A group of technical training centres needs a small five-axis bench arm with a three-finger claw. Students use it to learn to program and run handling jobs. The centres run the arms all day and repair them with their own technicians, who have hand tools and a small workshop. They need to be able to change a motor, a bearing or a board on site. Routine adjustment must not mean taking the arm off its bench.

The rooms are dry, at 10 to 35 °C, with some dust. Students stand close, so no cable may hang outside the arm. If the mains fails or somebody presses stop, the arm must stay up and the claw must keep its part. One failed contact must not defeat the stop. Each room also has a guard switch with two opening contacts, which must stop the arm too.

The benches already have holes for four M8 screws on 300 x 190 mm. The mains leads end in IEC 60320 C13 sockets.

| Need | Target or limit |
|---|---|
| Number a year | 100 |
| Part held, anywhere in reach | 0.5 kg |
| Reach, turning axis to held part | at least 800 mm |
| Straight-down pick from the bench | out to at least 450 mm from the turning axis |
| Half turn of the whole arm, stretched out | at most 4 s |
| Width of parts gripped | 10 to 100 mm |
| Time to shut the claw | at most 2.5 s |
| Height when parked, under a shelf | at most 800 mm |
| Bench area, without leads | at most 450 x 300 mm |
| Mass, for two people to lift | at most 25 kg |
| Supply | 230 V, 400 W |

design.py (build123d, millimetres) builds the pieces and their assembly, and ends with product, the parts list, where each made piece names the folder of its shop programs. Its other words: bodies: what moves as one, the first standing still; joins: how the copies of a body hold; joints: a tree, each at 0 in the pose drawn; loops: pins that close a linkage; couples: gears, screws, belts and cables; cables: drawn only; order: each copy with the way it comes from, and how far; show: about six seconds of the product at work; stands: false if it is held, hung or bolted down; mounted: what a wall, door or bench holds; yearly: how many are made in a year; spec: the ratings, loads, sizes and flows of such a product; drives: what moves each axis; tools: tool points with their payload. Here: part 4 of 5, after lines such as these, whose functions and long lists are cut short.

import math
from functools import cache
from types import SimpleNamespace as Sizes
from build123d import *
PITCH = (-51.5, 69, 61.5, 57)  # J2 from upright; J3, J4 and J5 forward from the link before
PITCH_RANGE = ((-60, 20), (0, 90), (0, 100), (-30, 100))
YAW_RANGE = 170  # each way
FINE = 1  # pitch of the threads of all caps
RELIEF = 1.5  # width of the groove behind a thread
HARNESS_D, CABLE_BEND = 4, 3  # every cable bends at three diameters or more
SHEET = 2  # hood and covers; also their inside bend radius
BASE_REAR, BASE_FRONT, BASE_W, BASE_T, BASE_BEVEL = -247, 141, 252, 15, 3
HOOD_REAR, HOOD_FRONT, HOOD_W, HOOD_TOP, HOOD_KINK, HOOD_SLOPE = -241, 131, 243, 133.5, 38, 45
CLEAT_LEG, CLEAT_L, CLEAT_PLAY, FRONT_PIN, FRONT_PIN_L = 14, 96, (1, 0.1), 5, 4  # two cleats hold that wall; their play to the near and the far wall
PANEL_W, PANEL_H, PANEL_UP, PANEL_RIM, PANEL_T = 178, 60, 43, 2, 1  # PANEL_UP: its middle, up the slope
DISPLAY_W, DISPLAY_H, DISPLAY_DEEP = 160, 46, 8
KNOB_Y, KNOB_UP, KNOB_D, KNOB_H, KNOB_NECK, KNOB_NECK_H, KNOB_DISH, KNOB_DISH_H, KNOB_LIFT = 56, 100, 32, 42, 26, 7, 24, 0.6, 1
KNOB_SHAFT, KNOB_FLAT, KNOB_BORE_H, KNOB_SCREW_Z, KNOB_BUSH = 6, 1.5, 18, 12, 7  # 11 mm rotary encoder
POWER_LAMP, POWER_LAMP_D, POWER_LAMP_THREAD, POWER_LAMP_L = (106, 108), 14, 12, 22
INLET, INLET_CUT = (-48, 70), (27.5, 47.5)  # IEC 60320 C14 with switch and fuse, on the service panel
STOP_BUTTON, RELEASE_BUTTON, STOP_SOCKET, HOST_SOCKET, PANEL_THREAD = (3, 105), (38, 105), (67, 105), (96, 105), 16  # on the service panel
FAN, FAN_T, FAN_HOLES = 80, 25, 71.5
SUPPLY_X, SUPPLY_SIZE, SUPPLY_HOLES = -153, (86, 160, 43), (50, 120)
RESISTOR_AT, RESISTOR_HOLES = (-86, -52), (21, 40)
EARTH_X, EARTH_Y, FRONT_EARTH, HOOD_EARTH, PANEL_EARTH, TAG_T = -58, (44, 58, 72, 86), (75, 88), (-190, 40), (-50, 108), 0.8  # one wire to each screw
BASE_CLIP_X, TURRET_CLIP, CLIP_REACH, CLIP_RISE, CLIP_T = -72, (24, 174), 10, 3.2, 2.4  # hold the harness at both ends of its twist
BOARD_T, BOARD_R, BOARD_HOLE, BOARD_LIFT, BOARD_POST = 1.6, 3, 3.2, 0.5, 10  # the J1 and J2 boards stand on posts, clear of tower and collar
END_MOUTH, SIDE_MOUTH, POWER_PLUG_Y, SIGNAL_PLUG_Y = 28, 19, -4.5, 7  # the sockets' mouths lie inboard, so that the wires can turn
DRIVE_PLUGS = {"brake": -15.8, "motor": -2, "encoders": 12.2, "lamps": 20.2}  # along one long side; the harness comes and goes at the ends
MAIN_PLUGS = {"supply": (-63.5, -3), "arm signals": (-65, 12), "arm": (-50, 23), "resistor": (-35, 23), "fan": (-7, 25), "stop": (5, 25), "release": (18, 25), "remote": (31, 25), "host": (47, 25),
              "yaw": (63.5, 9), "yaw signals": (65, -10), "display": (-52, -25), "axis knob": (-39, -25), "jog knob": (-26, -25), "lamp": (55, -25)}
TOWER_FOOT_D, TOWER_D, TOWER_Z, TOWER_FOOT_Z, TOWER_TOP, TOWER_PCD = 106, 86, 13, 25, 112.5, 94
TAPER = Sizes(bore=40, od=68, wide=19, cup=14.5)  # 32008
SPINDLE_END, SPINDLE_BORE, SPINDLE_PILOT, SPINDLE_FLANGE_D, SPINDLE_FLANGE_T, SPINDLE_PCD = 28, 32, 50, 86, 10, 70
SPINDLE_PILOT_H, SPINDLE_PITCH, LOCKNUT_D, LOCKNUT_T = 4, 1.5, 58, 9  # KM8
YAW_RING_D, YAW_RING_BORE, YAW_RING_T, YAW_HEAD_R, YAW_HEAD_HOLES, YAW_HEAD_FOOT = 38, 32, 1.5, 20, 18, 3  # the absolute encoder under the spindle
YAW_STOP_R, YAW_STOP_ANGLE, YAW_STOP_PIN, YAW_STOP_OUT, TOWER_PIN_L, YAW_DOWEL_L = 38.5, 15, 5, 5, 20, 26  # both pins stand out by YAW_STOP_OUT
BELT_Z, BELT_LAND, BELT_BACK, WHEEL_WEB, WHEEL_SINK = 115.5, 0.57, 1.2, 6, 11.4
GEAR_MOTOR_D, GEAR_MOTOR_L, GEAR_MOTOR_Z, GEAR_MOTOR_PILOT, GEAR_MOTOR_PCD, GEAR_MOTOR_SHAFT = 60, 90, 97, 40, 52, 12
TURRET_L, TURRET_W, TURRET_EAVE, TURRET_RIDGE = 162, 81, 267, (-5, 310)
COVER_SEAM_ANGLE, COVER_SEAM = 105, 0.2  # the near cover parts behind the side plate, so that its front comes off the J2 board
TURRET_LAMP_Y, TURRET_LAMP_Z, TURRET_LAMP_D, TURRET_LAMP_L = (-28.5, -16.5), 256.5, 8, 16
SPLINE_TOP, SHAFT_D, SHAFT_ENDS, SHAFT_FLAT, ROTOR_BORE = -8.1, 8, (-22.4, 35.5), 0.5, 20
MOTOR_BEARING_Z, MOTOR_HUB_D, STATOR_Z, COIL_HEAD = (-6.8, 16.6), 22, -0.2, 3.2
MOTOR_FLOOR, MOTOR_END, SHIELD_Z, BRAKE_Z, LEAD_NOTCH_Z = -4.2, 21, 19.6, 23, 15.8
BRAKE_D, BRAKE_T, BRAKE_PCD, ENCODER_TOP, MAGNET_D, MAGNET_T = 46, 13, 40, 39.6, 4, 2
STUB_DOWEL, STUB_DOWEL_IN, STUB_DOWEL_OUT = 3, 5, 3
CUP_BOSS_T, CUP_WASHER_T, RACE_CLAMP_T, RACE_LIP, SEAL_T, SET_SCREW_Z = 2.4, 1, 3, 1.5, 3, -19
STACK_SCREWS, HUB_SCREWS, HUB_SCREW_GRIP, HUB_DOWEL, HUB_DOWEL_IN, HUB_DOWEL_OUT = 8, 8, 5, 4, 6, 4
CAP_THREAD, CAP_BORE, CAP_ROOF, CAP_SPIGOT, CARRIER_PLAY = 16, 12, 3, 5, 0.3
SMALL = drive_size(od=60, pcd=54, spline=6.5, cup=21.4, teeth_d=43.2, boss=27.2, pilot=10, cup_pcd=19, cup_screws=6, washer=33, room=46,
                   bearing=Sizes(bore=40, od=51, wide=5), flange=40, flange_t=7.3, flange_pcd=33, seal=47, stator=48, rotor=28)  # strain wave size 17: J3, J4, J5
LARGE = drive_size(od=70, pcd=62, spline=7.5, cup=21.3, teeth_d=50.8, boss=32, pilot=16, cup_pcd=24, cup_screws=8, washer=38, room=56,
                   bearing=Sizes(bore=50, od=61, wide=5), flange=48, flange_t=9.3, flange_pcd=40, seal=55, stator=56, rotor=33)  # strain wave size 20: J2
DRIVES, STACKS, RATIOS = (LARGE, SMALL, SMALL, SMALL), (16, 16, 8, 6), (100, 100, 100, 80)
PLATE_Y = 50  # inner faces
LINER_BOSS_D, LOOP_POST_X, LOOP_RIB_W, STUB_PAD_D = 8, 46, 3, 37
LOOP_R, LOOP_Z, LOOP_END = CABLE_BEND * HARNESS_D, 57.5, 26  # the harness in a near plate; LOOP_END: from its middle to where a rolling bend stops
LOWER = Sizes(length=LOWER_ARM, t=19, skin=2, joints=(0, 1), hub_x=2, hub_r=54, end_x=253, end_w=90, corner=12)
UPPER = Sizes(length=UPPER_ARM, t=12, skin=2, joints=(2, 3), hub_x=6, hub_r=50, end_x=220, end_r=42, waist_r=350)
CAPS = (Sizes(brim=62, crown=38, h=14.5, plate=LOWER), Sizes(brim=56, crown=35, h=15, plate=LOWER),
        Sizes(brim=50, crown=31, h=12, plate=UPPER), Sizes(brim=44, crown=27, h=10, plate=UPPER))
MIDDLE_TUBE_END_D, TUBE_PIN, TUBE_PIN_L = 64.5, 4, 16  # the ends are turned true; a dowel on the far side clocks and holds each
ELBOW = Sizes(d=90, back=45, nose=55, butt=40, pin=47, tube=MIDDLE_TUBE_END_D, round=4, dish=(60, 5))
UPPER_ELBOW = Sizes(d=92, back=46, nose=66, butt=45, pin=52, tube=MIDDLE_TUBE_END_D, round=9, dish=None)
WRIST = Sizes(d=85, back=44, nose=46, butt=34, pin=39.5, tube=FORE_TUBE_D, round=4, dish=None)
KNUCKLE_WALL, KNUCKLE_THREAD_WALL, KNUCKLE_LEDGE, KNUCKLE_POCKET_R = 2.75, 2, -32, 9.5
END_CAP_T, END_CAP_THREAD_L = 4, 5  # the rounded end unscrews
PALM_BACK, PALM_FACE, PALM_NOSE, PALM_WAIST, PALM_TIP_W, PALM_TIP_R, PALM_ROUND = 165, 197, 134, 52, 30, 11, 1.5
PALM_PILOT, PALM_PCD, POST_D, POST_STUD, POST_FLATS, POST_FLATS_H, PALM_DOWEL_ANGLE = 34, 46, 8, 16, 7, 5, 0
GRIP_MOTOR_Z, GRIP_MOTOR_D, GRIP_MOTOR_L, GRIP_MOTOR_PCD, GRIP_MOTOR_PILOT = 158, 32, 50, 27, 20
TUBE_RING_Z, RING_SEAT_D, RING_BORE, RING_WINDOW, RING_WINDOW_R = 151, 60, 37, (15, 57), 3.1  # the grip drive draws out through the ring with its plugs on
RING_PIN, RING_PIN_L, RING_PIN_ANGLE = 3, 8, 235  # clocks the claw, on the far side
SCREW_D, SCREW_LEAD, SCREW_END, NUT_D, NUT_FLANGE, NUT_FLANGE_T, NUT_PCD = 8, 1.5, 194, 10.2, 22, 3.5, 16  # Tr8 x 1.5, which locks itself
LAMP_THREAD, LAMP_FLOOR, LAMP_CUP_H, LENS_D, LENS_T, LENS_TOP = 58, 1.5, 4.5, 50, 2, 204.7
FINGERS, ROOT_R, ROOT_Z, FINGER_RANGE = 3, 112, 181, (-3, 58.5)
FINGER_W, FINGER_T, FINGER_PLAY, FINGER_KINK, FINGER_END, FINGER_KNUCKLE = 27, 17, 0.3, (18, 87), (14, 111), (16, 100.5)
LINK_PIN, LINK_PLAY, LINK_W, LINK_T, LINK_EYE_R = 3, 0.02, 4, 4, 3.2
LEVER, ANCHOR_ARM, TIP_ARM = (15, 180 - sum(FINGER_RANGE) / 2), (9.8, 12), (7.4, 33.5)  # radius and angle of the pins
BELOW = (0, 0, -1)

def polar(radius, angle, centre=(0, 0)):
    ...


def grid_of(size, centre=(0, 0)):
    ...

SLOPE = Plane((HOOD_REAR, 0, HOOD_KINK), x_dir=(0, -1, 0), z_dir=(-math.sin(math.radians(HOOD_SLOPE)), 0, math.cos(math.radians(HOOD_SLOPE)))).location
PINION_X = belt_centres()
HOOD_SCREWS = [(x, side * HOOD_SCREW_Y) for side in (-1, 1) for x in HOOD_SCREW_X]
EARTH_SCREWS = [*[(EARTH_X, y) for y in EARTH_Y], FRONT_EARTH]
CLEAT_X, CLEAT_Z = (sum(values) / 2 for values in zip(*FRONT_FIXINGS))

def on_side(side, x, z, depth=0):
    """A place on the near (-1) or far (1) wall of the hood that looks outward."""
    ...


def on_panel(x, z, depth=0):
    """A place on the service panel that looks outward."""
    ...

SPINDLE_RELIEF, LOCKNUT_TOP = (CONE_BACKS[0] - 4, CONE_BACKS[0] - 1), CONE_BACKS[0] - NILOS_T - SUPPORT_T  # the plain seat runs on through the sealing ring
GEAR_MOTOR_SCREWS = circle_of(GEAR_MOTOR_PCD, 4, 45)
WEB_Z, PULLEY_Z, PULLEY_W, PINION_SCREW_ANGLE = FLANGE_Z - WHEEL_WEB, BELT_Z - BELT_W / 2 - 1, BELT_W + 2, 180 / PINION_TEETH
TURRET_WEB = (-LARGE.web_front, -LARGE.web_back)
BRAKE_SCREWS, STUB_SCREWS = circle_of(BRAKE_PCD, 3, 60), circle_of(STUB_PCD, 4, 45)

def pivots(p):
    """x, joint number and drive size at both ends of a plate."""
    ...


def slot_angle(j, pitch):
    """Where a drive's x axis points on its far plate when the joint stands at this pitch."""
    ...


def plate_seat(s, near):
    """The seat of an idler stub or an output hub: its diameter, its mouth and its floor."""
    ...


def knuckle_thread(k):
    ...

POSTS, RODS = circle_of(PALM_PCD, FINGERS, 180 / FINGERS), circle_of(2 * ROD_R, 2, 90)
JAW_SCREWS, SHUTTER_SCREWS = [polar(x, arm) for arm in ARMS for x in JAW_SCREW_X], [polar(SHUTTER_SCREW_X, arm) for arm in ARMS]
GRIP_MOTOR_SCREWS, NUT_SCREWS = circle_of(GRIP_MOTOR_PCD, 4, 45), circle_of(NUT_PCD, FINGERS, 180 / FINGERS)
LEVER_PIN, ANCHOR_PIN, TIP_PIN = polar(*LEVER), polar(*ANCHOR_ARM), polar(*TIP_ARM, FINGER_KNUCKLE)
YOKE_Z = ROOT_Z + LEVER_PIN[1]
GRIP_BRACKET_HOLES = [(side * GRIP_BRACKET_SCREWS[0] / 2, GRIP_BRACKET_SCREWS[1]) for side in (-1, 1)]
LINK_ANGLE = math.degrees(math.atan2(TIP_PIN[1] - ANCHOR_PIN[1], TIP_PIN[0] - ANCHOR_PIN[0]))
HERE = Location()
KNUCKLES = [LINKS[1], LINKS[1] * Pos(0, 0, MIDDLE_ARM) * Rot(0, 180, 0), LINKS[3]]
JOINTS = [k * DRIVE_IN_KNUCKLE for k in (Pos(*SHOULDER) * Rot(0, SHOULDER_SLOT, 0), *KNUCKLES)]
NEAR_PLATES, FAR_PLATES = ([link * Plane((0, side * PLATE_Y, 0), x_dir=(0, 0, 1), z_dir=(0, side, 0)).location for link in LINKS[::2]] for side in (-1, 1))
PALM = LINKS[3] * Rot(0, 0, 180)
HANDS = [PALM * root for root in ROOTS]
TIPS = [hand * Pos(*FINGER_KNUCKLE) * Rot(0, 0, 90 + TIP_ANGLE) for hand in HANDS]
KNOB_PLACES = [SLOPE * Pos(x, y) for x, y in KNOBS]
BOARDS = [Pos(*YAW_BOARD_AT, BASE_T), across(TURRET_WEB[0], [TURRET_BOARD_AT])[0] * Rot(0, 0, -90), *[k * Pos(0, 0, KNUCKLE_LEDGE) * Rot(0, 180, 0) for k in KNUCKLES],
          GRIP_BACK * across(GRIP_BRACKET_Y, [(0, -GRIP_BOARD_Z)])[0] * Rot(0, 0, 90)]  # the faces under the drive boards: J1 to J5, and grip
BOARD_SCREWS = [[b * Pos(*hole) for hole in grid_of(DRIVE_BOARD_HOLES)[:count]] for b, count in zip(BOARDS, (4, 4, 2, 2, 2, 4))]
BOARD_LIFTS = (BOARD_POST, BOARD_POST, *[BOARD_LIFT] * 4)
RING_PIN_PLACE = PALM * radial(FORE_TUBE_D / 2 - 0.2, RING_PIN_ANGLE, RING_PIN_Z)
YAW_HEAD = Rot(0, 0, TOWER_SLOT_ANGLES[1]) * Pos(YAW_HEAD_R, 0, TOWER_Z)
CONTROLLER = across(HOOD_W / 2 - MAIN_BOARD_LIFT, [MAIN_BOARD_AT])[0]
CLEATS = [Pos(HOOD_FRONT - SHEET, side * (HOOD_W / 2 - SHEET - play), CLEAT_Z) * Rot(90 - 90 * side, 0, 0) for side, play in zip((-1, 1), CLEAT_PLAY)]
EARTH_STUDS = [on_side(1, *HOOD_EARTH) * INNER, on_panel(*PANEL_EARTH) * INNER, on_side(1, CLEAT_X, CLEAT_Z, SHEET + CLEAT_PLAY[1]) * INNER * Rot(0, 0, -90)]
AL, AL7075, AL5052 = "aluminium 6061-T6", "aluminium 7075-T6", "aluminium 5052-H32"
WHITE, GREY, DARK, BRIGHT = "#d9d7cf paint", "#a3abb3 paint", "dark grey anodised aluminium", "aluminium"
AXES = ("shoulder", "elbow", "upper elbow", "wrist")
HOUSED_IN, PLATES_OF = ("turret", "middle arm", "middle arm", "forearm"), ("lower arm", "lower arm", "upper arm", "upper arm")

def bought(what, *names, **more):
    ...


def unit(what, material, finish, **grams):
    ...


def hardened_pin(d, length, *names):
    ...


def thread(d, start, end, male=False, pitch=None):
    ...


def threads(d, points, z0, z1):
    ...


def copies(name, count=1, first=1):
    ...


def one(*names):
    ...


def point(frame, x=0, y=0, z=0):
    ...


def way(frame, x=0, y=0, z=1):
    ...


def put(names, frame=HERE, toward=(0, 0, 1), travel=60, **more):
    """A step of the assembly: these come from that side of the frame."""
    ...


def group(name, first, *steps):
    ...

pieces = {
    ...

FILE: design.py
    **bought("ISO7380 M4x35", "Fan screw"), **bought("ISO10642 M3x8", "Jaw screw", "Shutter screw"), **bought("ISO10642 M4x20", "Hood screw"), **bought("ISO10642 M5x12", "Wheel screw"),
    **bought("ISO4026 M3x5", "Wave generator screw"), **bought("ISO4026 M4x5", "Pinion screw"), **bought("ISO4026 M4x12", "Knob screw"),
    **bought("ISO2338 3x12", "Palm dowel"), **bought("ISO10511 M4", "Fan nut", "Earth nut"), **bought("ISO7089 M5", "Bracket washer"), **bought("STANDOFF M3x10", "Standoff"), **bought("STUD M4x10", "Earth stud"),
    **hardened_pin(LINK_PIN, 10, "Anchor pin", "Tip link pin"), **hardened_pin(LINK_PIN, 16, "Lever pin"), **hardened_pin(RING_PIN, RING_PIN_L, "Ring pin"), **hardened_pin(TUBE_PIN, TUBE_PIN_L, "Tube pin"),
    **hardened_pin(HUB_DOWEL, HUB_DOWEL_IN + HUB_DOWEL_OUT, "Hub dowel"), **hardened_pin(YAW_STOP_PIN, TOWER_PIN_L, "Tower stop pin"), **hardened_pin(YAW_STOP_PIN, YAW_DOWEL_L, "Yaw stop dowel"),
    **bought("NYLON M3", "Board spacer"), **bought("CLINCH M4", "Clinch nut"), **hardened_pin(STUB_DOWEL, STUB_DOWEL_IN + STUB_DOWEL_OUT, "Stub dowel"),
    **unit("diametrally magnetised encoder magnet 4 x 2, NdFeB N35SH, for an on-axis angle sensor", "neodymium", "nickel", Encoder_magnet=0.19),
    **unit("capacitor-discharge weld pin ISO 13918 UT 5 x 4, AlMg3", AL5052, WHITE, Front_pin=0.2),
    **unit("precision shim ring 40 x 43, chosen from 0.2 to 0.32 in steps of 0.02", "spring steel", "steel", Race_shim=0.3),
    **unit("precision shim ring 50 x 53, chosen from 0.2 to 0.32 in steps of 0.02", "spring steel", "steel", Shoulder_race_shim=0.4),
    **unit("Nilos ring 32008 XAV, steel grease retainer, 40 x 66", "steel", "zinc steel", Yaw_sealing_ring=6), **unit("support washer DIN988 S 40 x 50 x 2.5", "spring steel", "steel", Support_washer=13.9),
    **unit("sealed ball bearing 688-2RS, 8 x 16 x 5", "bearing steel 100Cr6", "ground steel", Motor_bearing_inner=1.6, Motor_bearing_outer=2.2),
    **unit("hardened and ground linear shaft 8 h6 x 70", "hardened steel, 60 HRC", "ground steel", Guide_rod=27.6),
    **unit("round spacer M3 x 10, bore 3.2, outside 6, nylon", "pa6", "white plastic", Board_post=0.25), **unit("serrated lock washer DIN6798 A M4", "spring steel", "zinc steel", Earth_washer=0.14),
    **unit("polyurethane round cord 6 mm, 90 Shore A, cut to 3", "polyurethane rubber", "black rubber", Stop_buffer=0.1),
    **unit("parallel key DIN6885 A 4 x 4 x 20, steel C45", "steel C45", "steel", Pinion_key=2.4), **unit("large or penny washer ISO7093 M4, 12 x 1, zinc steel", "steel", "zinc steel", Shaft_end_washer=0.8),
    **unit("nylon P-clip 4 mm, 10 wide, M4, black", "pa6", "black plastic", Harness_clip=0.55),
    **unit("panel nut M7x0.75", "brass", "nickel", Encoder_nut=0.7), **unit("panel nut M12x1", "brass", "nickel", Lamp_nut=1.7), **unit("panel nut M16x1", "brass", "nickel", Panel_nut=2.5),
    **unit("bearing locknut KM8, M40x1.5, with locking insert", "steel", "steel", Locknut=85),
    **unit("taper roller bearing 32008, 40 x 68 x 19", "bearing steel 100Cr6", "ground steel", Yaw_bearing_cup=89, Yaw_bearing_cone=181),
    **unit("thin crossed roller bearing 50 x 61 x 5", "bearing steel 100Cr6", "ground steel", Shoulder_output_bearing_outer=17, Shoulder_output_bearing_inner=18),
    **unit("thin crossed roller bearing 40 x 51 x 5", "bearing steel 100Cr6", "ground steel", Output_bearing_outer=14, Output_bearing_inner=15),
    **unit("thin section ball bearing 6806-2RS, 30 x 42 x 7", "bearing steel 100Cr6", "ground steel", Idler_bearing_outer=13, Idler_bearing_inner=13),
    **unit("wrapped composite bush 8 x 10 x 10", "steel and PTFE", "zinc steel", Yoke_bush=2.1),
    **unit("rotary shaft lip seal 48 x 55 x 3, NBR", "rubber NBR", "black rubber", Shoulder_lip_seal=3), **unit("rotary shaft lip seal 40 x 47 x 3, NBR", "rubber NBR", "black rubber", Lip_seal=2.5),
    **unit("strain wave reducer, high-torque cup set 20, M5 output screws, Oldham hub, 100 to 1, 52 N m", "alloy steel", "steel", Shoulder_circular_spline=100, Shoulder_flexspline=33, Shoulder_wave_generator=112),
    **unit("strain wave reducer, high-torque cup set 17, M5 output screws, Oldham hub, 100 to 1, 31 N m", "alloy steel", "steel", Circular_spline=63, Flexspline=25, Wave_generator=68),
    **unit("strain wave reducer, high-torque cup set 17, M5 output screws, Oldham hub, 80 to 1, 29 N m", "alloy steel", "steel", Wrist_circular_spline=63, Wrist_flexspline=25, Wrist_wave_generator=68),
    **unit("frameless torque motor 56 x 16, bore 20, 48 V 150 W, 0.6 N m", "electrical steel and copper", "copper", Shoulder_stator=190, Shoulder_rotor=62),
    **unit("frameless torque motor 48 x 16, bore 20, 48 V 100 W, 0.45 N m", "electrical steel and copper", "copper", Elbow_stator=135, Elbow_rotor=35),
    **unit("frameless torque motor 48 x 8, bore 20, 48 V 50 W, 0.22 N m", "electrical steel and copper", "copper", Upper_elbow_stator=78, Upper_elbow_rotor=18),
    **unit("frameless torque motor 48 x 6, bore 20, 48 V 30 W, 0.17 N m", "electrical steel and copper", "copper", Wrist_stator=63, Wrist_rotor=13),
    **unit("slim spring-applied brake 0.65 N m, 48 V 5 W, bore 8 with flat, 46 x 13", "steel", "blackened steel", Brake=105, Brake_disc=12),
    **unit("dual absolute magnetic encoder 46 mm, 17 bit, 5 V, with code ring 24 x 30", "FR4", "black plastic", Encoder_read_head=6, Encoder_code_ring=1.5),
    **unit("absolute magnetic ring encoder, 17 bit, 5 V, with code ring 32 x 38", "FR4", "black plastic", Yaw_read_head=4, Yaw_code_ring=3.5),
    **unit("flat brushless servo gear motor 60 mm, 48 V 100 W, with encoder and spring-applied brake 0.4 N m, planetary 20 to 1", "aluminium and steel", "black paint", Yaw_motor=900, Yaw_motor_shaft=42),
    **unit("brushless lead screw actuator 32 x 50, 48 V 20 W, with encoder, Tr8x1.5 lead screw and nut, 500 N", "steel", "steel", Grip_motor=165, Lead_screw=18, Lead_nut=11),
    **unit("timing pulley 5MGT, 72 teeth, 25 mm belt, bore 50, flange-mounted", "aluminium 6061", "aluminium", Yaw_wheel=233),
    **unit("timing pulley 5MGT, 18 teeth, 25 mm belt, bore 12 with keyway", "aluminium 6061", "aluminium", Yaw_pinion=33),
    **unit("timing belt 5MGT, round-tooth 5 mm, 25 wide, endless, 425 long, 85 teeth", "rubber", "black rubber", Yaw_belt=41),
    **unit("enclosed power supply 230 V to 48 V 400 W, 8.3 A, 160 x 86 x 43", "aluminium", "aluminium", Power_supply=620),
    **unit("aluminium-housed braking resistor 22 ohm 50 W", "aluminium", "gold", Braking_resistor=32),
    **unit("IEC appliance inlet with switch and fuse, C14, 10 A, snap-in, 2 mm", "pa6", "black plastic", Mains_inlet=28),
    **unit("axial fan 80 x 80 x 25, 24 V 2 W, 64 m3/h", "pbt", "black plastic", Fan=74),
    **unit("bar touch display 6.8 inch, 5 V 2 W, serial", "glass", "black plastic", Touch_display=95),
    **unit("panel rotary encoder with leads, 5 V, 20 detents, bush M7, shaft 6 with flat", "zinc steel", "zinc steel", Knob_encoder=4.5, Knob_encoder_shaft=1.4),
    **unit("domed LED pilot lamp M12, 24 V, red", "pc", "#e0201c plastic", Power_lamp=6), **unit("domed LED pilot lamp M6, 5 V, white", "pc", "white plastic", Status_lamp=1),
    **unit("compact emergency stop switch M16, mushroom 30, twist release, two NC contacts 24 V", "pa6", "red plastic", Stop_button=18),
    **unit("sealed hold-to-run button with leads, M16 x 1, one NO contact, 60 V DC 1 A", "stainless steel", "stainless steel", Brake_release_button=14),
    **unit("GX aviation connector, 16 mm panel socket, 3 pins, 125 V, 7 A", "zinc alloy", "nickel", Host_socket=12),
    **unit("GX aviation connector, 16 mm panel socket, 4 pins, 125 V, 5 A", "zinc alloy", "nickel", Stop_socket=12),
    **unit("slit oval cable grommet 12.4 x 5 x 8.5, for a 4 mm cable", "rubber NBR", "black rubber", Window_grommet=0.3),
    **unit("rigid PVC tube 4 x 3, cut to length", "PVC", "white plastic", Lamp_wire_sleeve=0.3),
    **unit("crimp ring terminal M4, 0.5-1.5 mm2", "copper", "tin", Earth_tag=1),
}
pieces["Yaw belt"]["flexible"] = True
CAP_NAMES, KNUCKLE_NAMES = [f"{axis.capitalize()} cap" for axis in AXES], [axis.capitalize() for axis in AXES[1:]]
for name, listed in {
    "Encoder nut": [thread(KNOB_BUSH, 0, 2, pitch=0.75)], "Knob encoder": [thread(KNOB_BUSH, 0, 7, True, 0.75)],
    "Lamp nut": [thread(POWER_LAMP_THREAD, 0, 2.5, pitch=FINE)], "Power lamp": [thread(POWER_LAMP_THREAD, 0, -12, True, FINE)], "Status lamp": [thread(6, 0, -5, True)],
    "Panel nut": [thread(PANEL_THREAD, 0, 3, pitch=FINE)], "Stop button": [thread(PANEL_THREAD, 0, -12, True, FINE)], "Brake release button": [thread(PANEL_THREAD, 0, -15, True, FINE)],
    **{name: [thread(PANEL_THREAD, 0, 11.5, True, FINE)] for name in ("Host socket", "Stop socket")},
    "Power supply": threads(3, grid_of(SUPPLY_HOLES), 0, 6), "Yaw motor": threads(4, GEAR_MOTOR_SCREWS, 0, -9),
    "Locknut": [thread(TAPER.bore, 0, LOCKNUT_T, pitch=SPINDLE_PITCH)], "Spindle": [thread(TAPER.bore, SPINDLE_END, SPINDLE_RELIEF[0], True, SPINDLE_PITCH)],
    "Yaw pinion": [thread(4, *[(*polar(r, PINION_SCREW_ANGLE), BELT_Z) for r in (GEAR_MOTOR_SHAFT / 2, 11)])],
    **{name: [thread(3, (SHAFT_D / 2, 0, SET_SCREW_Z), (9.4, 0, SET_SCREW_Z))] for name in ("Shoulder wave generator", "Wave generator", "Wrist wave generator")},
    "Grip motor": threads(2.5, GRIP_MOTOR_SCREWS, 0, -6) + threads(3, GRIP_BRACKET_HOLES, -GRIP_MOTOR_L, 6 - GRIP_MOTOR_L), "Lead nut": threads(3, NUT_SCREWS, 0, -NUT_FLANGE_T),
    **{name: [thread(s.nut, s.carrier_end, s.race_bottom + 0.3, pitch=FINE)] for name, s in (("Bearing carrier", SMALL), ("Shoulder bearing carrier", LARGE))},
    **{name: [thread(s.nut, s.carrier_end, s.race_bottom, True, FINE)] for name, s in (("Bearing nut", SMALL), ("Shoulder bearing nut", LARGE))},
    **{name: [thread(CAP_THREAD, -RELIEF, -CAP_SPIGOT, True, FINE)] for name in CAP_NAMES},
    **{f"{name} {side} plate": [thread(CAP_THREAD, (x, 0, p.t), (x, 0, plate_seat(s, side == "near")[2]), pitch=FINE) for x, j, s in pivots(p)]
       for name, p in (("Lower", LOWER), ("Upper", UPPER)) for side in ("near", "far")},
    **{f"{name} knuckle": [thread(knuckle_thread(k), END_CAP_T - k.back, KNUCKLE_LEDGE - 2.5, pitch=FINE)] for name, k in zip(KNUCKLE_NAMES, (ELBOW, UPPER_ELBOW, WRIST))},
    **{f"{name} end cap": [thread(knuckle_thread(k), END_CAP_T + RELIEF, END_CAP_T + END_CAP_THREAD_L, True, FINE)] for name, k in zip(KNUCKLE_NAMES, (ELBOW, UPPER_ELBOW, WRIST))},
    "Tube ring": threads(4, POSTS, GRIP_MOTOR_Z, TUBE_RING_Z), "Palm post": [thread(4, -RELIEF, -POST_STUD, True)],
    "Lamp cup": [thread(LAMP_THREAD, 0, LAMP_CUP_H, True, FINE)], "Bezel": [thread(LAMP_THREAD, 0, 3.5, pitch=FINE)],
}.items():
    pieces[name]["threads"] = listed


def drive_copies(j):
    """The copies of one pitch drive."""
    def sized(name, each=1):
        return copies(f"Shoulder {name.lower()}", each) if j == 0 else copies(name, each, each * (j - 1) + 1)

    def geared(name):
        return f"Wrist {name.lower()}-1" if j == 3 else sized(name)[0]

    def common(name, each=1):
        return copies(name, each, each * j + 1)

    d = Sizes(**{key: sized(name)[0] for key, name in dict(carrier="Bearing carrier", hub="Output hub", housing="Motor housing", shield="End shield", idler="Idler housing", seal="Lip seal",
                                                          outer="Output bearing outer", inner="Output bearing inner", nut="Bearing nut", clamp="Race clamp", washer="Cup washer",
                                                          shim="Race shim", keeper="Idler keeper").items()},
              **{key: common(name)[0] for key, name in dict(shaft="Rotor shaft", set_screw="Wave generator screw", brake="Brake", disc="Brake disc", head="Encoder read head", magnet="Encoder magnet",
                                                           code="Encoder code ring", idler_outer="Idler bearing outer", idler_inner="Idler bearing inner", stub="Idler stub", grommet="Window grommet", dowel="Hub dowel",
                                                           spacer="Shaft spacer", end_washer="Shaft end washer", end_screw="Shaft end screw", stub_dowel="Stub dowel").items()})
    d.spline, d.cup, d.wave = geared("Circular spline"), geared("Flexspline"), geared("Wave generator")
    d.stator, d.rotor, d.caps = f"{AXES[j].capitalize()} stator-1", f"{AXES[j].capitalize()} rotor-1", copies(CAP_NAMES[j], 2)
    d.inners, d.outers, d.stub_screws, d.buffers = common("Motor bearing inner", 2), common("Motor bearing outer", 2), common("Stub screw", len(STUB_SCREWS)), common("Stop buffer", 4)
    d.brake_screws, d.stack_screws, d.hub_screws = common("Brake screw", 3), common("Stack screw", STACK_SCREWS), common("Hub screw", HUB_SCREWS)
    d.cup_screws = copies("Cup screw", DRIVES[j].cup_screws, 1 + sum(s.cup_screws for s in DRIVES[:j]))
    return d


def board_copies(k):
    posts = BOARD_LIFTS[k] == BOARD_POST
    first, count = 1 + sum(map(len, BOARD_SCREWS[0 if posts else 2:k])), len(BOARD_SCREWS[k])
    return copies("Board post" if posts else "Board spacer", count, first), [f"Drive board-{k + 1}"], copies("Board post screw" if posts else "Board screw", count, first)


def fit_board(k):
    return [put(names, BOARDS[k]) for names in board_copies(k)]


def fit_drive(j):
    """The output half goes in from the far side, the motor and idler halves from the near side; eight screws pass through all.
    The hub is in before the nut, whose seal runs on to it over a fitting sleeve."""
    d, frame, name = drive_copies(j), JOINTS[j], AXES[j]
    return [group(f"{name} nut", d.nut, put(d.seal, frame, BELOW)), group(f"{name} hub", d.hub, put(d.dowel, frame, BELOW), put(d.shim, frame)),
            group(f"{name} output", d.carrier, put([d.outer, d.inner], frame, BELOW), put(f"@{name} hub", frame, BELOW), put(f"@{name} nut", frame, BELOW),
                  put(d.clamp, frame), put(d.cup, frame), put(d.washer, frame), put(d.cup_screws, frame)),
            group(f"{name} rotor", d.shaft, put(d.rotor, frame), put(d.magnet, frame), put([d.inners[0], d.outers[0]], frame, BELOW), put([d.inners[1], d.outers[1]], frame)),
            group(f"{name} motor", d.housing, put(d.stator, frame), put(f"@{name} rotor", frame), put(d.shield, frame),
                  *[put(part, frame, BELOW) for part in (d.spacer, d.wave, d.end_washer, d.end_screw)], put(d.set_screw, frame, (1, 0, 0)),
                  put([d.brake, d.disc], frame), put(d.head, frame), put(d.brake_screws, frame)),
            group(f"{name} stub", d.stub, put(d.stub_dowel, frame), put([d.idler_outer, d.idler_inner], frame), put(d.code, frame, BELOW)), group(f"{name} idler", d.idler, put(f"@{name} stub", frame)),
            put(f"@{name} output", frame, BELOW, 80), put(d.spline, frame, travel=80), put(f"@{name} motor", frame, travel=90), put(f"@{name} idler", frame), put(d.keeper, frame),
            put(d.stack_screws, frame, travel=100)]


def fit_plates(k, name):
    """The harness is laid in the near plate, under its liner. As that plate is offered up, the plugs go through the idler housings' slots, and the grommets after them."""
    near, far, ends = NEAR_PLATES[k], FAR_PLATES[k], [drive_copies(j) for j in (2 * k, 2 * k + 1)]
    return ([group(f"{name} far plate", f"{name} far plate-1", put(ends[0].buffers + ends[1].buffers, far, BELOW), put(f"{name} far liner-1", far, BELOW)),
             put(f"@{name} far plate", far), put(ends[0].hub_screws, far)],
            [put(ends[1].hub_screws, far), group(f"{name} near plate", f"{name} near plate-1", put(f"{name} near liner-1", near, BELOW), put(copies("Liner screw", 4, 4 * k + 1), near, BELOW)),
             put([d.grommet for d in ends], near), put(f"@{name} near plate", near), put(ends[0].stub_screws + ends[1].stub_screws, near),
             put([d.caps[0] for d in ends], near), put([d.caps[1] for d in ends], far)])


def finger_bushes(n):
    return copies("Finger bush", 4, 4 * n - 3)


def build_finger(k):
    """A short slave pin keeps the anchor in the finger until the root pin drives it out."""
    hand, n = HANDS[k], k + 1
    along = (math.cos(math.radians(LINK_ANGLE)), math.sin(math.radians(LINK_ANGLE)), 0)
    return [group(f"fingertip {n}", f"Fingertip-{n}", put(f"Tip link-{n}", TIPS[k], (-1, 0, 0)), put(f"Tip link pin-{n}", hand)),
            group(f"finger {n}", f"Finger-{n}", put(finger_bushes(n)[:2], hand), put(finger_bushes(n)[2:], hand, BELOW), put(f"@fingertip {n}", hand, along, 130),
                  put(f"Knuckle pin-{n}", hand), put(f"Pin cap-{n + FINGERS}", hand, BELOW), put(f"Link anchor-{n}", hand, (0, -1, 0)), put(f"Anchor pin-{n}", hand), put(f"Lever pin-{n}", hand))]


def fit_finger(k):
    """The anchor's pad passes outside the yoke's arm, and then goes in under it."""
    hand, n = HANDS[k], k + 1
    moves = [[round(v * length, 3) for v in way(hand, *toward)] for toward, length in (((0, 1, 0), 12), ((1, 0, 0), 2.3), ((0, 1, 0), 60))]
    return [{"put": [f"@finger {n}"], "path": moves}, put(f"Root pin-{n}", hand), put(f"Pin cap-{n}", hand, BELOW)]


EACH, SERVICE_NUTS, FRONT_NUTS = range(1, FINGERS + 1), copies("Clinch nut", 2, len(HOOD_SCREWS) + 1), copies("Clinch nut", 2, len(HOOD_SCREWS) + 3)
bodies = {
    "base": one("Base plate"),
    "yaw pinion": one("Yaw pinion", "Pinion key", "Pinion screw", "Yaw motor shaft"),
    "turret": [*one("Spindle", "Support washer", "Locknut", "Yaw code ring", "Yaw stop dowel", "Yaw wheel", "Plinth", "Turret"), *copies("Yaw bearing cone", 2), *copies("Yaw sealing ring", 2),
               *copies("Wheel screw", 6), *copies("Plinth screw", 6),
               *copies("Turret screw", 4), *one("Turret cover", "Turret rear cover", "Turret far cover"), *copies("Cover screw", 6), *copies("Status lamp", 2), "Harness clip-2", "Clip screw-2"],
    "lower arm": [*one("Lower near plate", "Lower far plate", "Lower near liner", "Lower far liner"), *copies("Liner screw", 4)],
    "middle arm": [*one("Middle tube", "Elbow knuckle", "Upper elbow knuckle", "Elbow end cap", "Upper elbow end cap"), *copies("Tube pin", 2)],
    "upper arm": [*one("Upper near plate", "Upper far plate", "Upper near liner", "Upper far liner"), *copies("Liner screw", 4, 5)],
    "forearm": [*one("Fore tube", "Wrist knuckle", "Wrist end cap", "Tube ring", "Ring pin", "Tube insert", "Palm dowel", "Grip motor", "Grip board bracket", "Palm", "Palm lid"),
                *one("Lamp cup", "Lamp wire sleeve", "Lamp board", "Bezel", "Lens"), "Tube pin-3", *copies("Yoke bush", 4), *copies("Grip motor screw", 4), *copies("Grip bracket screw", 2), *sum(board_copies(5), []),
                *[c for name in ("Palm post", "Lamp screw", "Link anchor", "Anchor pin", "Root pin", "Pin cap") for c in copies(name, FINGERS)]],
    "lead screw": one("Lead screw"),
    "yoke": [*one("Yoke", "Lead nut"), *copies("Guide rod", len(RODS)), *copies("Jaw screw", len(JAW_SCREWS)),
             *[c for name in ("Nut screw", "Yoke jaw", "Slot shutter", "Shutter screw") for c in copies(name, FINGERS)]],
    **{f"finger {n}": [f"Finger-{n}", f"Lever pin-{n}", *finger_bushes(n)] for n in EACH},
    **{f"fingertip {n}": [f"Fingertip-{n}", f"Tip link pin-{n}", f"Knuckle pin-{n}", f"Pin cap-{n + FINGERS}"] for n in EACH},
    **{f"tip link {n}": [f"Tip link-{n}"] for n in EACH},
    **{f"knob {n}": [f"Knob-{n}", f"Knob screw-{n}", f"Knob encoder shaft-{n}"] for n in (1, 2)},
}
# Screws in the arm and on J1 are class 12.9; they and the bearing nuts go in with thread locker. The caps go in without, the end caps with anti-seize paste.
# The J1 bearings are packed for life with NLGI 2 grease, which the two sealing rings keep in.
# Rotors, stators, the output bearings' inner rings and the idler bearings' outer rings are bonded with retaining compound. The faces of each gear's stack get flange sealant, and the motor bearings are sealed, so that no grease reaches a brake.
# Nuts, studs and standoffs in the sheet are clinched; wrapped bushes and lip seals are sold oversize, and drawn at the size of their seats
joins = [["Hood-1", "Near wall-1", "weld"], ["Hood-1", "Far wall-1", "weld"], ["Panel frame-1", "Hood-1", "glue"], ["Touch display-1", "Hood-1", "glue"], ["Mains inlet-1", "Service panel-1", "snap"],
         *[[f"Clinch nut-{k + 1}", "Near wall-1" if y < 0 else "Far wall-1", "press"] for k, (x, y) in enumerate(HOOD_SCREWS)],
         *[[part, "Front wall-1", "weld"] for part in copies("Front cleat", 2)], *[[part, "Front cleat-2", "press"] for part in [*FRONT_NUTS, "Earth stud-3"]],
         *[[part, "Near wall-1", "weld"] for part in copies("Front pin", 2)],
         *[[part, "Far wall-1", "press"] for part in [*SERVICE_NUTS, "Earth stud-1"]], *[[part, "Service panel-1", "press"] for part in [*copies("Standoff", 4), "Earth stud-2"]],
         *[[f"Yaw bearing cup-{n}", "Tower-1", "press"] for n in (1, 2)], ["Yaw bearing cone-2", "Spindle-1", "press"],
         ["Tower stop pin-1", "Tower-1", "press"], ["Yaw stop dowel-1", "Spindle-1", "press"], ["Palm dowel-1", "Tube insert-1", "press"],
         ["Lower far liner-1", "Lower far plate-1", "glue"], ["Upper far liner-1", "Upper far plate-1", "glue"], ["Lens-1", "Bezel-1", "glue"],
         ["Middle tube-1", "Elbow knuckle-1", "glue"], ["Middle tube-1", "Upper elbow knuckle-1", "glue"], ["Fore tube-1", "Wrist knuckle-1", "glue"], ["Tube ring-1", "Fore tube-1", "glue"],
         ["Tube pin-1", "Elbow knuckle-1", "press"], ["Tube pin-2", "Upper elbow knuckle-1", "press"], ["Tube pin-3", "Wrist knuckle-1", "press"], ["Ring pin-1", "Tube ring-1", "press"],
         ["Yaw code ring-1", "Spindle-1", "glue"], *[[part, "Tube insert-1", "glue"] for part in ["Lamp wire sleeve-1", *copies("Yoke bush", 4)]],
         *[[rod, "Yoke-1", "press"] for rod in copies("Guide rod", len(RODS))], *[[bush, f"Finger-{n}", "press"] for n in EACH for bush in finger_bushes(n)],
         *[[f"{pin}-{n}", f"{seat}-{n}", "press"] for n in EACH for pin, seat in (("Lever pin", "Finger"), ("Anchor pin", "Link anchor"), ("Tip link pin", "Fingertip"),
                                                                                  ("Root pin", "Link anchor"), ("Knuckle pin", "Fingertip"), ("Pin cap", "Root pin"))],
         *[[f"Pin cap-{n + FINGERS}", f"Knuckle pin-{n}", "press"] for n in EACH],
         *[[f"Link anchor-{n}", "Palm-1", "glue"] for n in EACH]]
GRIP_RANGE = [round(polar(LEVER[0], LEVER[1] + angle)[1] - LEVER_PIN[1], 2) for angle in reversed(FINGER_RANGE)]
joints = [{"name": "yaw", "type": "hinge", "on": "base", "moves": "turret", "at": [0, 0, TOWER_TOP], "axis": [0, 0, 1], "range": [-YAW_RANGE, YAW_RANGE]},
          {"name": "yaw pinion", "type": "hinge", "on": "base", "moves": "yaw pinion", "at": [PINION_X, 0, GEAR_MOTOR_Z], "axis": [0, 0, 1]},
          *[{"name": name, "type": "hinge", "on": "base", "moves": f"knob {n}", "at": point(p), "axis": way(p)} for n, name, p in zip((1, 2), ("axis knob", "jog knob"), KNOB_PLACES)]]
couples = [{"follows": "yaw pinion", "drive": "yaw", "between": one("Yaw pinion", "Yaw wheel"), "belt": "Yaw belt-1"},
           {"follows": "lead screw", "drive": "grip", "ratio": -360 / SCREW_LEAD, "between": one("Lead screw", "Lead nut"), "unit": True}]
drives = [{"joint": "yaw", "by": one("Yaw motor", "Yaw motor shaft"), "rated": 15, "peak": 30, "speed": 60, "brake": True},
          {"joint": "grip", "by": one("Grip motor", "Lead screw"), "rated": 500, "peak": 500, "speed": 8, "brake": False}]  # its board limits the current to this force, and finds zero by opening it gently to its stop
# Each pitch drive is rated at the lesser of its gear and 0.7 x motor x ratio. Stretched out with the payload, J2 to J5 hold 32, 27, 13 and 5 N m;
# that leaves enough of the rated torque to reach full speed in 0.5 s.
# The zero of J2 to J5 is stored as a rotor angle; the code ring only has to tell the motor's turns apart (3.6 degrees or more), and its dowel brings it back within 0.2.
# Each joint has its whole range; the controller bars those combinations that would bring the claw to the box or the bench.
CHAIN = ("turret", "lower arm", "middle arm", "upper arm", "forearm")
for j, (name, rated, peak, speed) in enumerate(zip(AXES, (40, 31, 15, 9), (82, 54, 35, 22), (45, 60, 60, 90))):
    d = drive_copies(j)
    bodies[HOUSED_IN[j]] += [d.carrier, d.nut, d.outer, d.seal, d.spline, d.housing, d.stator, *d.outers, d.shield, d.brake, d.head, *d.brake_screws, d.idler, d.idler_outer, d.keeper, d.grommet,
                             *d.stack_screws, *sum(board_copies(j + 1), [])]
    bodies[PLATES_OF[j]] += [d.hub, d.dowel, d.shim, d.inner, d.clamp, d.washer, d.cup, *d.cup_screws, *d.hub_screws, d.stub, d.stub_dowel, *d.stub_screws, d.idler_inner, d.code, *d.buffers, *d.caps]
    bodies[f"{name} rotor"] = [d.shaft, d.rotor, *d.inners, d.spacer, d.end_washer, d.end_screw, d.wave, d.set_screw, d.disc, d.magnet]
    joins += [[d.dowel, d.hub, "press"], [d.seal, d.nut, "press"], [d.stator, d.housing, "glue"], [d.rotor, d.shaft, "glue"], [d.magnet, d.shaft, "glue"], [d.disc, d.shaft, "glue"],
              [d.inners[1], d.shaft, "glue"], [d.idler_outer, d.idler, "glue"], [d.idler_inner, d.stub, "press"], [d.code, d.stub, "glue"], [d.grommet, d.idler, "glue"],
              [d.inner, d.hub, "glue"], [d.stub_dowel, d.stub, "press"], *[[peg, f"{PLATES_OF[j].split()[0].capitalize()} far plate-1", "glue"] for peg in d.buffers]]
    joints += [{"name": name, "type": "hinge", "on": CHAIN[j], "moves": CHAIN[j + 1], "at": point(JOINTS[j]), "axis": [0, 1, 0], "range": [end - PITCH[j] for end in PITCH_RANGE[j]]},
               {"name": f"{name} rotor", "type": "hinge", "on": HOUSED_IN[j], "moves": f"{name} rotor", "at": point(JOINTS[j]), "axis": [0, 1, 0]}]
    couples.append({"follows": f"{name} rotor", "drive": name, "ratio": RATIOS[j] * (-1 if HOUSED_IN[j] == CHAIN[j] else 1), "between": [d.wave, d.cup], "unit": True})
    drives.append({"joint": name, "by": [d.stator, d.rotor], "rated": rated, "peak": peak, "speed": speed, "brake": True})
joints += [{"name": "grip", "type": "slide", "on": "forearm", "moves": "yoke", "at": point(PALM, z=YOKE_Z), "axis": way(PALM), "range": GRIP_RANGE},
           {"name": "lead screw", "type": "hinge", "on": "forearm", "moves": "lead screw", "at": point(PALM, z=GRIP_MOTOR_Z), "axis": way(PALM)}]
loops = []
for n, hand in zip(EACH, HANDS):
    joints += [{"name": f"finger {n}", "type": "hinge", "on": "forearm", "moves": f"finger {n}", "at": point(hand), "axis": way(hand)},
               {"name": f"fingertip {n}", "type": "hinge", "on": f"finger {n}", "moves": f"fingertip {n}", "at": point(hand, *FINGER_KNUCKLE), "axis": way(hand)},
               {"name": f"tip link {n}", "type": "hinge", "on": "forearm", "moves": f"tip link {n}", "at": point(hand, *ANCHOR_PIN), "axis": way(hand)}]
    loops += [{"between": ["yoke", f"finger {n}"], "type": "slot", "at": point(hand, *LEVER_PIN), "axis": way(hand), "along": way(hand, 1, 0, 0)},
              {"between": [f"tip link {n}", f"fingertip {n}"], "at": point(hand, *TIP_PIN), "axis": way(hand)}]

NEAR, FAR = (0, -1, 0), (0, 1, 0)
lower_plates, upper_plates = fit_plates(0, "Lower"), fit_plates(1, "Upper")
order = [
    {"put": one("Base plate")},
    group("spindle", "Spindle-1", put("Yaw stop dowel-1"), put("Yaw wheel-1", toward=BELOW, travel=110), put(copies("Wheel screw", 6), toward=BELOW),
          *[put(part, toward=BELOW, travel=90) for part in ("Yaw sealing ring-2", "Yaw bearing cone-2")]),
    group("tower", "Tower-1", put("Tower stop pin-1"), put("Yaw bearing cup-2"), put("Yaw bearing cup-1", toward=BELOW), put("@spindle", travel=100),
          *[put(part, toward=BELOW) for part in one("Yaw bearing cone", "Yaw sealing ring", "Support washer", "Locknut", "Yaw code ring")]),
    put("Yaw read head-1"), put(copies("Read head screw", 2)), put("@tower"), put(copies("Tower screw", 6), toward=BELOW),
    group("yaw motor", "Motor bracket-1", put(one("Yaw motor", "Yaw motor shaft"), toward=BELOW, travel=120), put(copies("Yaw motor screw", 4)), put("Pinion key-1", toward=FAR), put("Yaw pinion-1"),
          put("Pinion screw-1", toward=(*polar(1, PINION_SCREW_ANGLE), 0))),
    put("@yaw motor", travel=140), {"put": one("Yaw belt"), "in_place": "wound"},  # endless: laid over both pulleys before the plinth goes on, with the bracket slid inward
    put(copies("Bracket washer", 4)), put(copies("Bracket screw", 4)),
    put("Power supply-1"), put(copies("Supply screw", 4), toward=BELOW), put("Braking resistor-1"), put(copies("Resistor screw", 2)),
    *[put(copies(name, len(EARTH_SCREWS))) for name in ("Earth tag", "Earth washer", "Earth screw")], put("Harness clip-1"), put("Clip screw-1"),
    group("near wall", "Near wall-1", put(copies("Clinch nut", 4), travel=130), put(copies("Front pin", 2), toward=FAR)),
    group("far wall", "Far wall-1", put(copies("Clinch nut", 4, 5), travel=130), put(SERVICE_NUTS, toward=NEAR), put("Earth stud-1", toward=FAR)),

    group("hood", "Hood-1", put("@near wall", toward=NEAR), put("@far wall", toward=FAR),
          put("Panel frame-1", SLOPE), put("Touch display-1", SLOPE),
          *[put([f"Knob encoder-{n}", f"Knob encoder shaft-{n}"], SLOPE, BELOW, 30) for n in (1, 2)], put(copies("Encoder nut", 2), SLOPE), put(copies("Knob", 2), SLOPE), put(copies("Knob screw", 2), SLOPE, FAR),
          put("Power lamp-1", toward=NEAR), put("Lamp nut-1", toward=FAR), put("Earth tag-6", toward=NEAR), put("Earth nut-1", toward=NEAR)),
    *fit_board(0), put("@hood", travel=150), put(copies("Hood screw", 8), toward=BELOW),
    group("far cleat", "Front cleat-2", put(FRONT_NUTS, toward=NEAR), put("Earth stud-3", toward=FAR)),
    group("front wall", "Front wall-1", put("Front cleat-1", toward=(-1, 0, 0)), put("@far cleat", toward=(-1, 0, 0)), put("Earth tag-8", toward=NEAR), put("Earth nut-3", toward=NEAR)),
    {"put": ["@front wall"], "turn": {"at": [CLEAT_X, point(CLEATS[0])[1], CLEAT_Z], "axis": [0, 0, 1], "angle": -3.6}, "path": [[0, FRONT_PIN_L + SHEET, 0], [60, 0, 0]]},
    group("service panel", "Service panel-1", put([*copies("Standoff", 4), "Earth stud-2", *one("Mains inlet", "Stop button", "Brake release button")], toward=FAR),
          put([*one("Stop socket", "Host socket", "Fan", "Controller board"), *copies("Panel nut", 2), "Earth tag-7"], toward=NEAR), put([*copies("Panel nut", 2, 3), *copies("Fan screw", 4)], toward=FAR),
          put([*copies("Fan nut", 4), "Earth nut-2", *copies("Controller screw", 4)], toward=NEAR)),
    put("@service panel", toward=FAR), put(copies("Service screw", 4), toward=FAR),
    put("Plinth-1"), put(copies("Plinth screw", 6)),
    group("turret", "Turret-1", *fit_drive(0), *fit_board(1), put(copies("Status lamp", 2), toward=(1, 0, 0)), put("Harness clip-2", toward=NEAR), put("Clip screw-2", toward=NEAR),
          put("Turret rear cover-1", toward=NEAR), put("Turret far cover-1", toward=FAR), put("Cover screw-3", toward=NEAR), put(copies("Cover screw", 3, 4), toward=FAR)),
    put("@turret"), put(copies("Turret screw", 4), toward=FAR),
    group("middle arm", "Middle tube-1", put("Elbow knuckle-1", KNUCKLES[0], BELOW), put("Upper elbow knuckle-1", KNUCKLES[1], BELOW), put(copies("Tube pin", 2), toward=FAR),
          *fit_drive(1), *fit_board(2), *fit_drive(2), *fit_board(3)),
    *lower_plates[0], put("@middle arm", toward=NEAR, travel=150), *lower_plates[1],
    put("Turret cover-1", Rot(0, 90 - COVER_SEAM_ANGLE, 0), (1, 0, 0), 120), put("Elbow end cap-1", KNUCKLES[0], BELOW),  # once the boards are plugged
    {"put": copies("Cover screw", 2), "path": [[0, -7, 0], [20, 0, 30]]},
    group("grip drive", "Tube insert-1", put(["Palm dowel-1", *copies("Yoke bush", 2, 3)], PALM), put(copies("Yoke bush", 2), PALM, BELOW), put(one("Grip motor", "Lead screw"), PALM, BELOW, 90),
          put(copies("Grip motor screw", 4), PALM), put("Grip board bracket-1", PALM, BELOW), put(copies("Grip bracket screw", 2), PALM, BELOW), *fit_board(5)),
    *[step for k in range(FINGERS) for step in build_finger(k)], group("yoke", "Yoke-1", put(copies("Guide rod", len(RODS)), PALM, BELOW)),
    group("bezel", "Bezel-1", put("Lens-1", PALM, BELOW)),
    group("forearm", "Fore tube-1", put("Wrist knuckle-1", PALM, BELOW), put("Tube pin-3", toward=FAR), *fit_drive(3), *fit_board(4), put("Tube ring-1", PALM), put("Ring pin-1", RING_PIN_PLACE),
          put("@grip drive", PALM, travel=150), put("Palm-1", PALM), put(copies("Palm post", FINGERS), PALM),
          put("Lead nut-1", PALM), put("@yoke", PALM, travel=90), put(copies("Nut screw", FINGERS), PALM),  # the nut is spun on to its screw before the yoke comes
          *[step for k in range(FINGERS) for step in fit_finger(k)], *[put(f"Yoke jaw-{n}", PALM, travel=40) for n in EACH], put(copies("Jaw screw", len(JAW_SCREWS)), PALM, travel=40),
          *[put(copies(name, FINGERS), PALM, travel=40) for name in ("Slot shutter", "Shutter screw")],
          put("Palm lid-1", PALM, travel=20), put("Lamp cup-1", PALM), put("Lamp wire sleeve-1", PALM), put("Lamp board-1", PALM), put(copies("Lamp screw", FINGERS), PALM), put("@bezel", PALM)),
    *upper_plates[0], put("@forearm", toward=NEAR, travel=200), *upper_plates[1], put("Upper elbow end cap-1", KNUCKLES[1], BELOW), put("Wrist end cap-1", KNUCKLES[2], BELOW),
]


def run(body, frame, *corners):
    return [(body, Vector(point(frame, *c))) for c in corners]


def cable(d, *runs, finish="black rubber"):
    """A cable along the corners of these runs, bent round each at three diameters."""
    stops, through = sum(runs, []), []
    legs = [(b[1] - a[1]).normalized() for a, b in zip(stops, stops[1:])]
    for (body, p), before, after in zip(stops, [None] + legs, legs + [None]):
        back = CABLE_BEND * d * math.tan(math.radians(before.get_angle(after)) / 2) if before and after else 0
        for leg, shift in ((before, -back), (after, back)):
            if leg and not (through and math.dist(through[-1][1], p + leg * shift) < 0.1):
                through.append([body, [round(v, 2) for v in p + leg * shift], [round(v, 4) for v in leg]])
    return {"d": d, "finish": finish, "through": through}


def base_cable(d, *corners, finish="black rubber"):
    return cable(d, run("base", HERE, *corners), finish=finish)


def into(k, name, frame=HERE, lead=6.5, end=0):
    """The last straight run into a socket of a drive board, on its side or at one of its ends, seen from this frame."""
    places = [(end * (END_MOUTH + out), {"power": POWER_PLUG_Y, "signals": SIGNAL_PLUG_Y}[name]) if end else (DRIVE_PLUGS[name], -SIDE_MOUTH - out) for out in (lead, 0)]
    return [point(frame.inverse() * BOARDS[k], *place, BOARD_LIFTS[k] + BOARD_T + 1.1) for place in places]


def tails(k, end, body, frame, *corners, lead=6.5):
    """Where the harness ends at a board, its wires lie flat: four for power, four for signals."""
    power, signals = (into(k, name, frame, lead, end) for name in ("power", "signals"))
    return [cable(1.4, run(body, frame, *corners, *power), finish="red rubber"), cable(0.8, run(body, frame, *corners, power[0], *signals), finish="grey rubber")]


def round_motor(side):
    """From a knuckle's board along the motor housing."""
    return (-24, side * 34.5, 4.5), (12, side * 34.5, 4.5)


def through_joint(j):
    """From a drive's board out through its idler housing, round the stub, and to and fro in the near plate: the first bend there rolls as the joint turns."""
    r, p, second = DRIVES[j].slot_r, CAPS[j].plate, j % 2
    inside = [*round_motor(1), (28.5, 20, 9), (33.5, 3, 15)] if j else [SHOULDER_END, (61, 30, -0.4), (40.5, 30, 12.5), (40.5, 0, 12.5)]
    wrap, *ends = (90 + slot_angle(j, pitch) if second else 270 - slot_angle(j, pitch) for pitch in (PITCH[j], *PITCH_RANGE[j]))
    turn, post = p.length / 2 - LOOP_END - r * math.radians(wrap - min(ends)) / 2 + LOOP_R, LOOP_POST_X - LOOP_R
    loop = [*[polar(r, 90 + wrap * k / 3) for k in (2, 1, 0)], (turn, 2 * LOOP_R), (turn, 0), (post, 0), (post, -2 * LOOP_R)]
    return (run(HOUSED_IN[j], JOINTS[j], *inside, (r + 7, 0, 27), (r, 0, 38.5), (r, 0, LOOP_Z))
            + run(PLATES_OF[j], NEAR_PLATES[j // 2], *[(p.length - x if second else x, y, LOOP_Z - PLATE_Y) for x, y in loop]))


def wires(d, body, frame, corners, apart, *colours):
    """Single wires side by side."""
    shifts = [Vector(apart) * (k - (len(colours) - 1) / 2) for k in range(len(colours))]
    return [cable(d, run(body, frame, *[Vector(c) + shift for c in corners]), finish=f"{colour} rubber") for shift, colour in zip(shifts, colours)]


def drive_leads(j):
    """Three phases, the brake's two wires and the encoders' flat cable, to the drive's board."""
    s, body, frame = DRIVES[j], HOUSED_IN[j], JOINTS[j]
    notch, outside, socket = -s.stator / 2 - 2.1, -s.idler / 2 - 4, {name: into(j + 1, name, frame, 9 if j else 5) for name in DRIVE_PLUGS}
    motor = [(notch + 7.5, 0, min(STATOR_Z + STACKS[j] + COIL_HEAD, LEAD_NOTCH_Z)), (notch, 0, 20.3), (notch, 0, 28)]
    brake, encoders = [(-BRAKE_D / 2, -2, 33), (outside, -2, 33)], [(-BRAKE_D / 2, 2, 37.6), (outside, 2, 36)]
    if j == 0:  # round under the motor, to the front of the turret
        for path, out, z, last in ((motor, (0, 28), 6, (20, -39)), (brake, (-10, 31), 14, (33, -27)), (encoders, (-10, 34), 20, (20, -42))):
            path += [(-46, *out), (-38, -28, z), (-12, -44, z), (*last, z / 2)]
    return [*wires(1.5, body, frame, motor + socket["motor"], (0, 1.6, 0), "red", "yellow", "blue"), *wires(1.2, body, frame, brake + socket["brake"], (0, 1.3, 0), "white", "black"),
            cable(1, run(body, frame, *encoders, *socket["encoders"]), finish="grey rubber")]


def from_plug(name, y, aside=0):
    """From a plug of the controller board straight into the box, as far as y."""
    x, mouth, z = point(CONTROLLER, MAIN_PLUGS[name][0], MAIN_PLUGS[name][1] + aside, BOARD_T + 4)
    return (x, mouth, z), (x, y, z)


def from_inlet(x, z, y):
    """From a tab of the inlet straight into the box, as far as y."""
    return [(INLET[0] + x, depth, INLET[1] + z) for depth in (HOOD_W / 2 + SHEET - 32, y)]


def from_stud(stud):
    """Out of the tag on an earth stud."""
    return [point(stud, reach, 0, SHEET + 2.2) for reach in (18, 29)]


def to_tag(k, x):
    """Down at x, and into one of the earth tags on the base plate."""
    return [(along, EARTH_Y[k], z) for along, z in ((x, 50), (x, BASE_T + 2.2), (EARTH_X - 18, BASE_T + 2.2))]


# Supply: 230 V comes through the fused two-pole inlet to the power supply. The earth wires of inlet, supply, hood, front wall and service panel each have a tag and a locked screw
# of their own in the base plate; the paint is masked there and at the studs. Only 48 V leaves the box.
# 48 V 8.3 A   power supply -> controller board (10 A fuse) -> two DC power relays in series -> harness -> the bridges of six drive boards.
#              Each relay's coil is fed through one NC contact of the stop button and one of the stop socket, which takes a corded stop button or a guard's switch
#              from outside the arm's reach; without one the arm doesn't start. The controller reads both coils and the volts behind each relay, and stays off if one sticks.
#              It charges the bus through 47 ohm before the second relay closes, and only after a reset on the display. Its chopper feeds the braking resistor above 52 V.
#              Drive boards: one three-phase bridge of 3.5 A (6.5 A peak) each, with 11 V gate drive, three current amplifiers and an over-current trip.
#              At peak torque the phases of J1 to J5 carry 4, 6.5, 4.5, 2.5 and 1.5 A, the grip's 1 A; the bus gives only the power, and moves are planned within 8 A in all.
# 48 V 0.7 A   brake line: power supply -> 1 A fuse -> one contact of each of two small relays, whose coils lie beside those of the power relays -> the five brake coils.
#              The bus has no way to it, so either stop channel closes the brakes, whatever a falling arm feeds back and whatever the processors do; each board also switches its own brake.
#              While the release button is held, it feeds this line, and from it the logic, but no bridge; the axis chosen on the display can then be moved by hand.
# 48 V 2 mA    enable line: the same fuse -> the second contacts of those two relays -> the enable pin of each gate driver, which no processor reaches. Without it all gates are off.
# 24 V 0.6 A   converter on the controller: relay coils, fan, power lamp.
# 5 V 0.6 A    converter on the controller: display, knob encoders, CAN to the drives, RS-485 to the host socket. Each drive board makes its own 5 V for its encoders and lamps.
# The harness (four wires of 0.5 mm2, two to each pole, and four thin ones for the brake line, the enable line and CAN, loose in a braid) runs from board to board; each length is plugged at both ends.
# The six drive boards are alike, so some of their sockets stay empty; those of J1 and the grip end the CAN line, and have their terminators switched on.
# Plugs, and the slack that lets the service panel be laid down, are left out
TERMINAL_X, TERMINAL_Z = SUPPLY_X + SUPPLY_SIZE[0] / 2 - 6, BASE_T + SUPPLY_SIZE[2] / 2 + 6
HARNESS_Z, HARNESS_Y, LAMP_PLUG_Z = BASE_T + CLIP_RISE, TURRET_WEB[0] - CLIP_RISE, PALM_FACE + LAMP_FLOOR + BOARD_T + 1.1
YAW_END, TURRET_END, SHOULDER_END, GRIP_END = (68, 72, 27.7), (32, HARNESS_Y, TURRET_CLIP[1]), (61, 17.5, -0.4), (30, -19, 4.5)  # where the harness parts into its tails
YAW_START, ARM_START = (103.5, 72, 42), (-24, 59, 78)
YAW_GLAND = polar(GEAR_MOTOR_D / 2, 150, (PINION_X, 0))
cables = [
    base_cable(2.5, *from_inlet(-4, 17.5, 74), (TERMINAL_X, 54, 86), (TERMINAL_X, 54, TERMINAL_Z), finish="brown rubber"),  # live
    base_cable(2.5, *from_inlet(4, 17.5, 67), (TERMINAL_X, 36, 80), (TERMINAL_X, 36, TERMINAL_Z), finish="blue rubber"),  # neutral
    *[base_cable(2.5, *corners, finish="green rubber") for corners in (
        [(TERMINAL_X, 18, TERMINAL_Z), (TERMINAL_X, 18, 62), (-98, EARTH_Y[0], 62), *to_tag(0, -98)[1:]],
        [*from_stud(EARTH_STUDS[1]), (-21, 80, PANEL_EARTH[1]), (-88, EARTH_Y[1], 100), *to_tag(1, -88)[1:]],
        [*from_inlet(0, -11.5, 80), *to_tag(2, -88)],
        [*from_stud(EARTH_STUDS[0]), (-161, 88, 26), *to_tag(3, -110)[1:]],
        [*from_stud(EARTH_STUDS[2]), *[(FRONT_EARTH[0] + x, FRONT_EARTH[1], z) for x, z in ((39, 38), (39, BASE_T + 2.2), (18, BASE_T + 2.2))]])],  # earth: supply, service panel, inlet, hood, front wall
    base_cable(2.5, (TERMINAL_X, -54, TERMINAL_Z), (TERMINAL_X, -54, 74), (-70, 10, 74), *from_plug("supply", 66, 2)[::-1], finish="red rubber"),  # 48 V
    base_cable(2.5, (TERMINAL_X, -18, TERMINAL_Z), (TERMINAL_X, -18, 68), (-70, 16, 68), *from_plug("supply", 70, -2)[::-1]),  # 0 V
    base_cable(3, *from_plug("resistor", 62), (-52, 30, 48), (RESISTOR_AT[0], 14, 25), (RESISTOR_AT[0], RESISTOR_AT[1] + 25, 25)),  # braking resistor
    *[base_cable(d, *from_plug(name + kind, y), start, finish=finish) for name, start in (("yaw", YAW_START), ("arm", ARM_START))
      for kind, d, y, finish in (("", 3, 72, "red rubber"), (" signals", 2, 84, "grey rubber"))],  # the tails at the controller
    base_cable(HARNESS_D, YAW_START, (YAW_START[0], *YAW_END[1:]), YAW_END), *tails(0, 1, "base", HERE, YAW_END),  # harness to the J1 board
    *wires(1.5, "base", HERE, [*into(0, "motor")[::-1], (44, 34, 44), (*YAW_GLAND, 44)], (1.2, 1.2, 0), "red", "yellow", "blue"),  # J1 motor
    *wires(1.2, "base", HERE, [*into(0, "brake")[::-1], (38, 34, 36), (*YAW_GLAND, 36)], (1, 1, 0), "white", "black"),  # J1 brake
    base_cable(1, *into(0, "encoders", lead=4)[::-1], (48, 32, 30), (*YAW_GLAND, 28), finish="grey rubber"),  # J1 motor's encoder
    *wires(0.8, "base", HERE, [*into(0, "encoders", lead=4)[::-1], *[point(YAW_HEAD, x, 0, 7) for x in (TOWER_FOOT_D / 2 + 1.5 - YAW_HEAD_R, 5)]], (0.8, -0.4, 0),
           "red", "black", "white", "yellow", "green"),  # the spindle's encoder: supply, clock, data, select
    *wires(1.5, "base", HERE, [*from_plug("fan", 86), (-5, 85, 97), (-82, 85, 107), (-82, HOOD_W / 2 - FAN_T, 107)], (1.2, 0, 1.2), "red", "black"),  # fan
    base_cable(3, *from_plug("display", 74), (-62, 66, 68), (-178, 66, 72), point(SLOPE, -66, PANEL_UP + 18, -DISPLAY_DEEP), finish="grey rubber"),  # display
    *[base_cable(3, *from_plug(name, 68), (-52, 38 + 6 * side, 92), (-140, side * KNOB_Y, 92), point(p, z=-SHEET - 6.5), finish="grey rubber")
      for name, side, p in zip(("axis knob", "jog knob"), (1, -1), KNOB_PLACES)],  # knobs
    *wires(1.5, "base", HERE, [*from_plug("lamp", 84), (125, 60, 60), (125, -60, 60), (POWER_LAMP[0], -84, POWER_LAMP[1]), point(on_side(-1, *POWER_LAMP), z=-POWER_LAMP_L)], (0, 0, 1.6), "red", "black"),  # power lamp
    *[base_cable(d, *from_plug(name, y), (at_panel[0], y, at_panel[1]), point(on_panel(*at_panel), z=-deep), finish=f"{colour} rubber") for name, at_panel, deep, y, d, colour in (
        ("stop", STOP_BUTTON, 30, 76, 3, "yellow"), ("release", RELEASE_BUTTON, 26, 84, 3, "black"), ("remote", STOP_SOCKET, 14, 88, 3, "yellow"), ("host", HOST_SOCKET, 14, 88, 3, "grey"))],
    cable(HARNESS_D, run("base", HERE, ARM_START, (-66, 14, 60), (-100, -20, 58), (-100, 0, HARNESS_Z), (0, 0, HARNESS_Z)),
          run("turret", HERE, (0, 0, 140), (2, *TURRET_END[1:]), TURRET_END)), *tails(1, 1, "turret", HERE, TURRET_END, (38, *TURRET_END[1:]), lead=9),  # controller to J2
    cable(HARNESS_D, through_joint(0), through_joint(1)[::-1]), *tails(1, -1, "turret", JOINTS[0], SHOULDER_END, lead=5),  # J2 to J3, in the lower near plate
    cable(HARNESS_D, *[run("middle arm", JOINTS[j], *round_motor(-1), (34, -18, 6), (60, -8, 0))[::way] for j, way in ((1, 1), (2, -1))]),  # J3 to J4, in the tube
    cable(HARNESS_D, through_joint(2), through_joint(3)[::-1]),  # J4 to J5, in the upper near plate
    cable(HARNESS_D, run("forearm", JOINTS[3], *round_motor(-1), GRIP_END)), *tails(5, -1, "forearm", JOINTS[3], GRIP_END, lead=5),  # J5 to the grip board
    *[tail for j in (1, 2, 3) for end in (-1, 1) for tail in tails(j + 1, end, HOUSED_IN[j], JOINTS[j], round_motor(end)[0])],
    *[lead for j in range(len(JOINTS)) for lead in drive_leads(j)],
    *[wire for x, y in zip((56, 60), TURRET_LAMP_Y) for wire in
      wires(1, "turret", HERE, [(TURRET_L / 2 - TURRET_LAMP_L, y, TURRET_LAMP_Z), (x, y, TURRET_LAMP_Z), (x, y, 200), (29, -10, 187), *into(1, "lamps")], (0.8, 0, 0.8), "red", "black")],  # status lamps
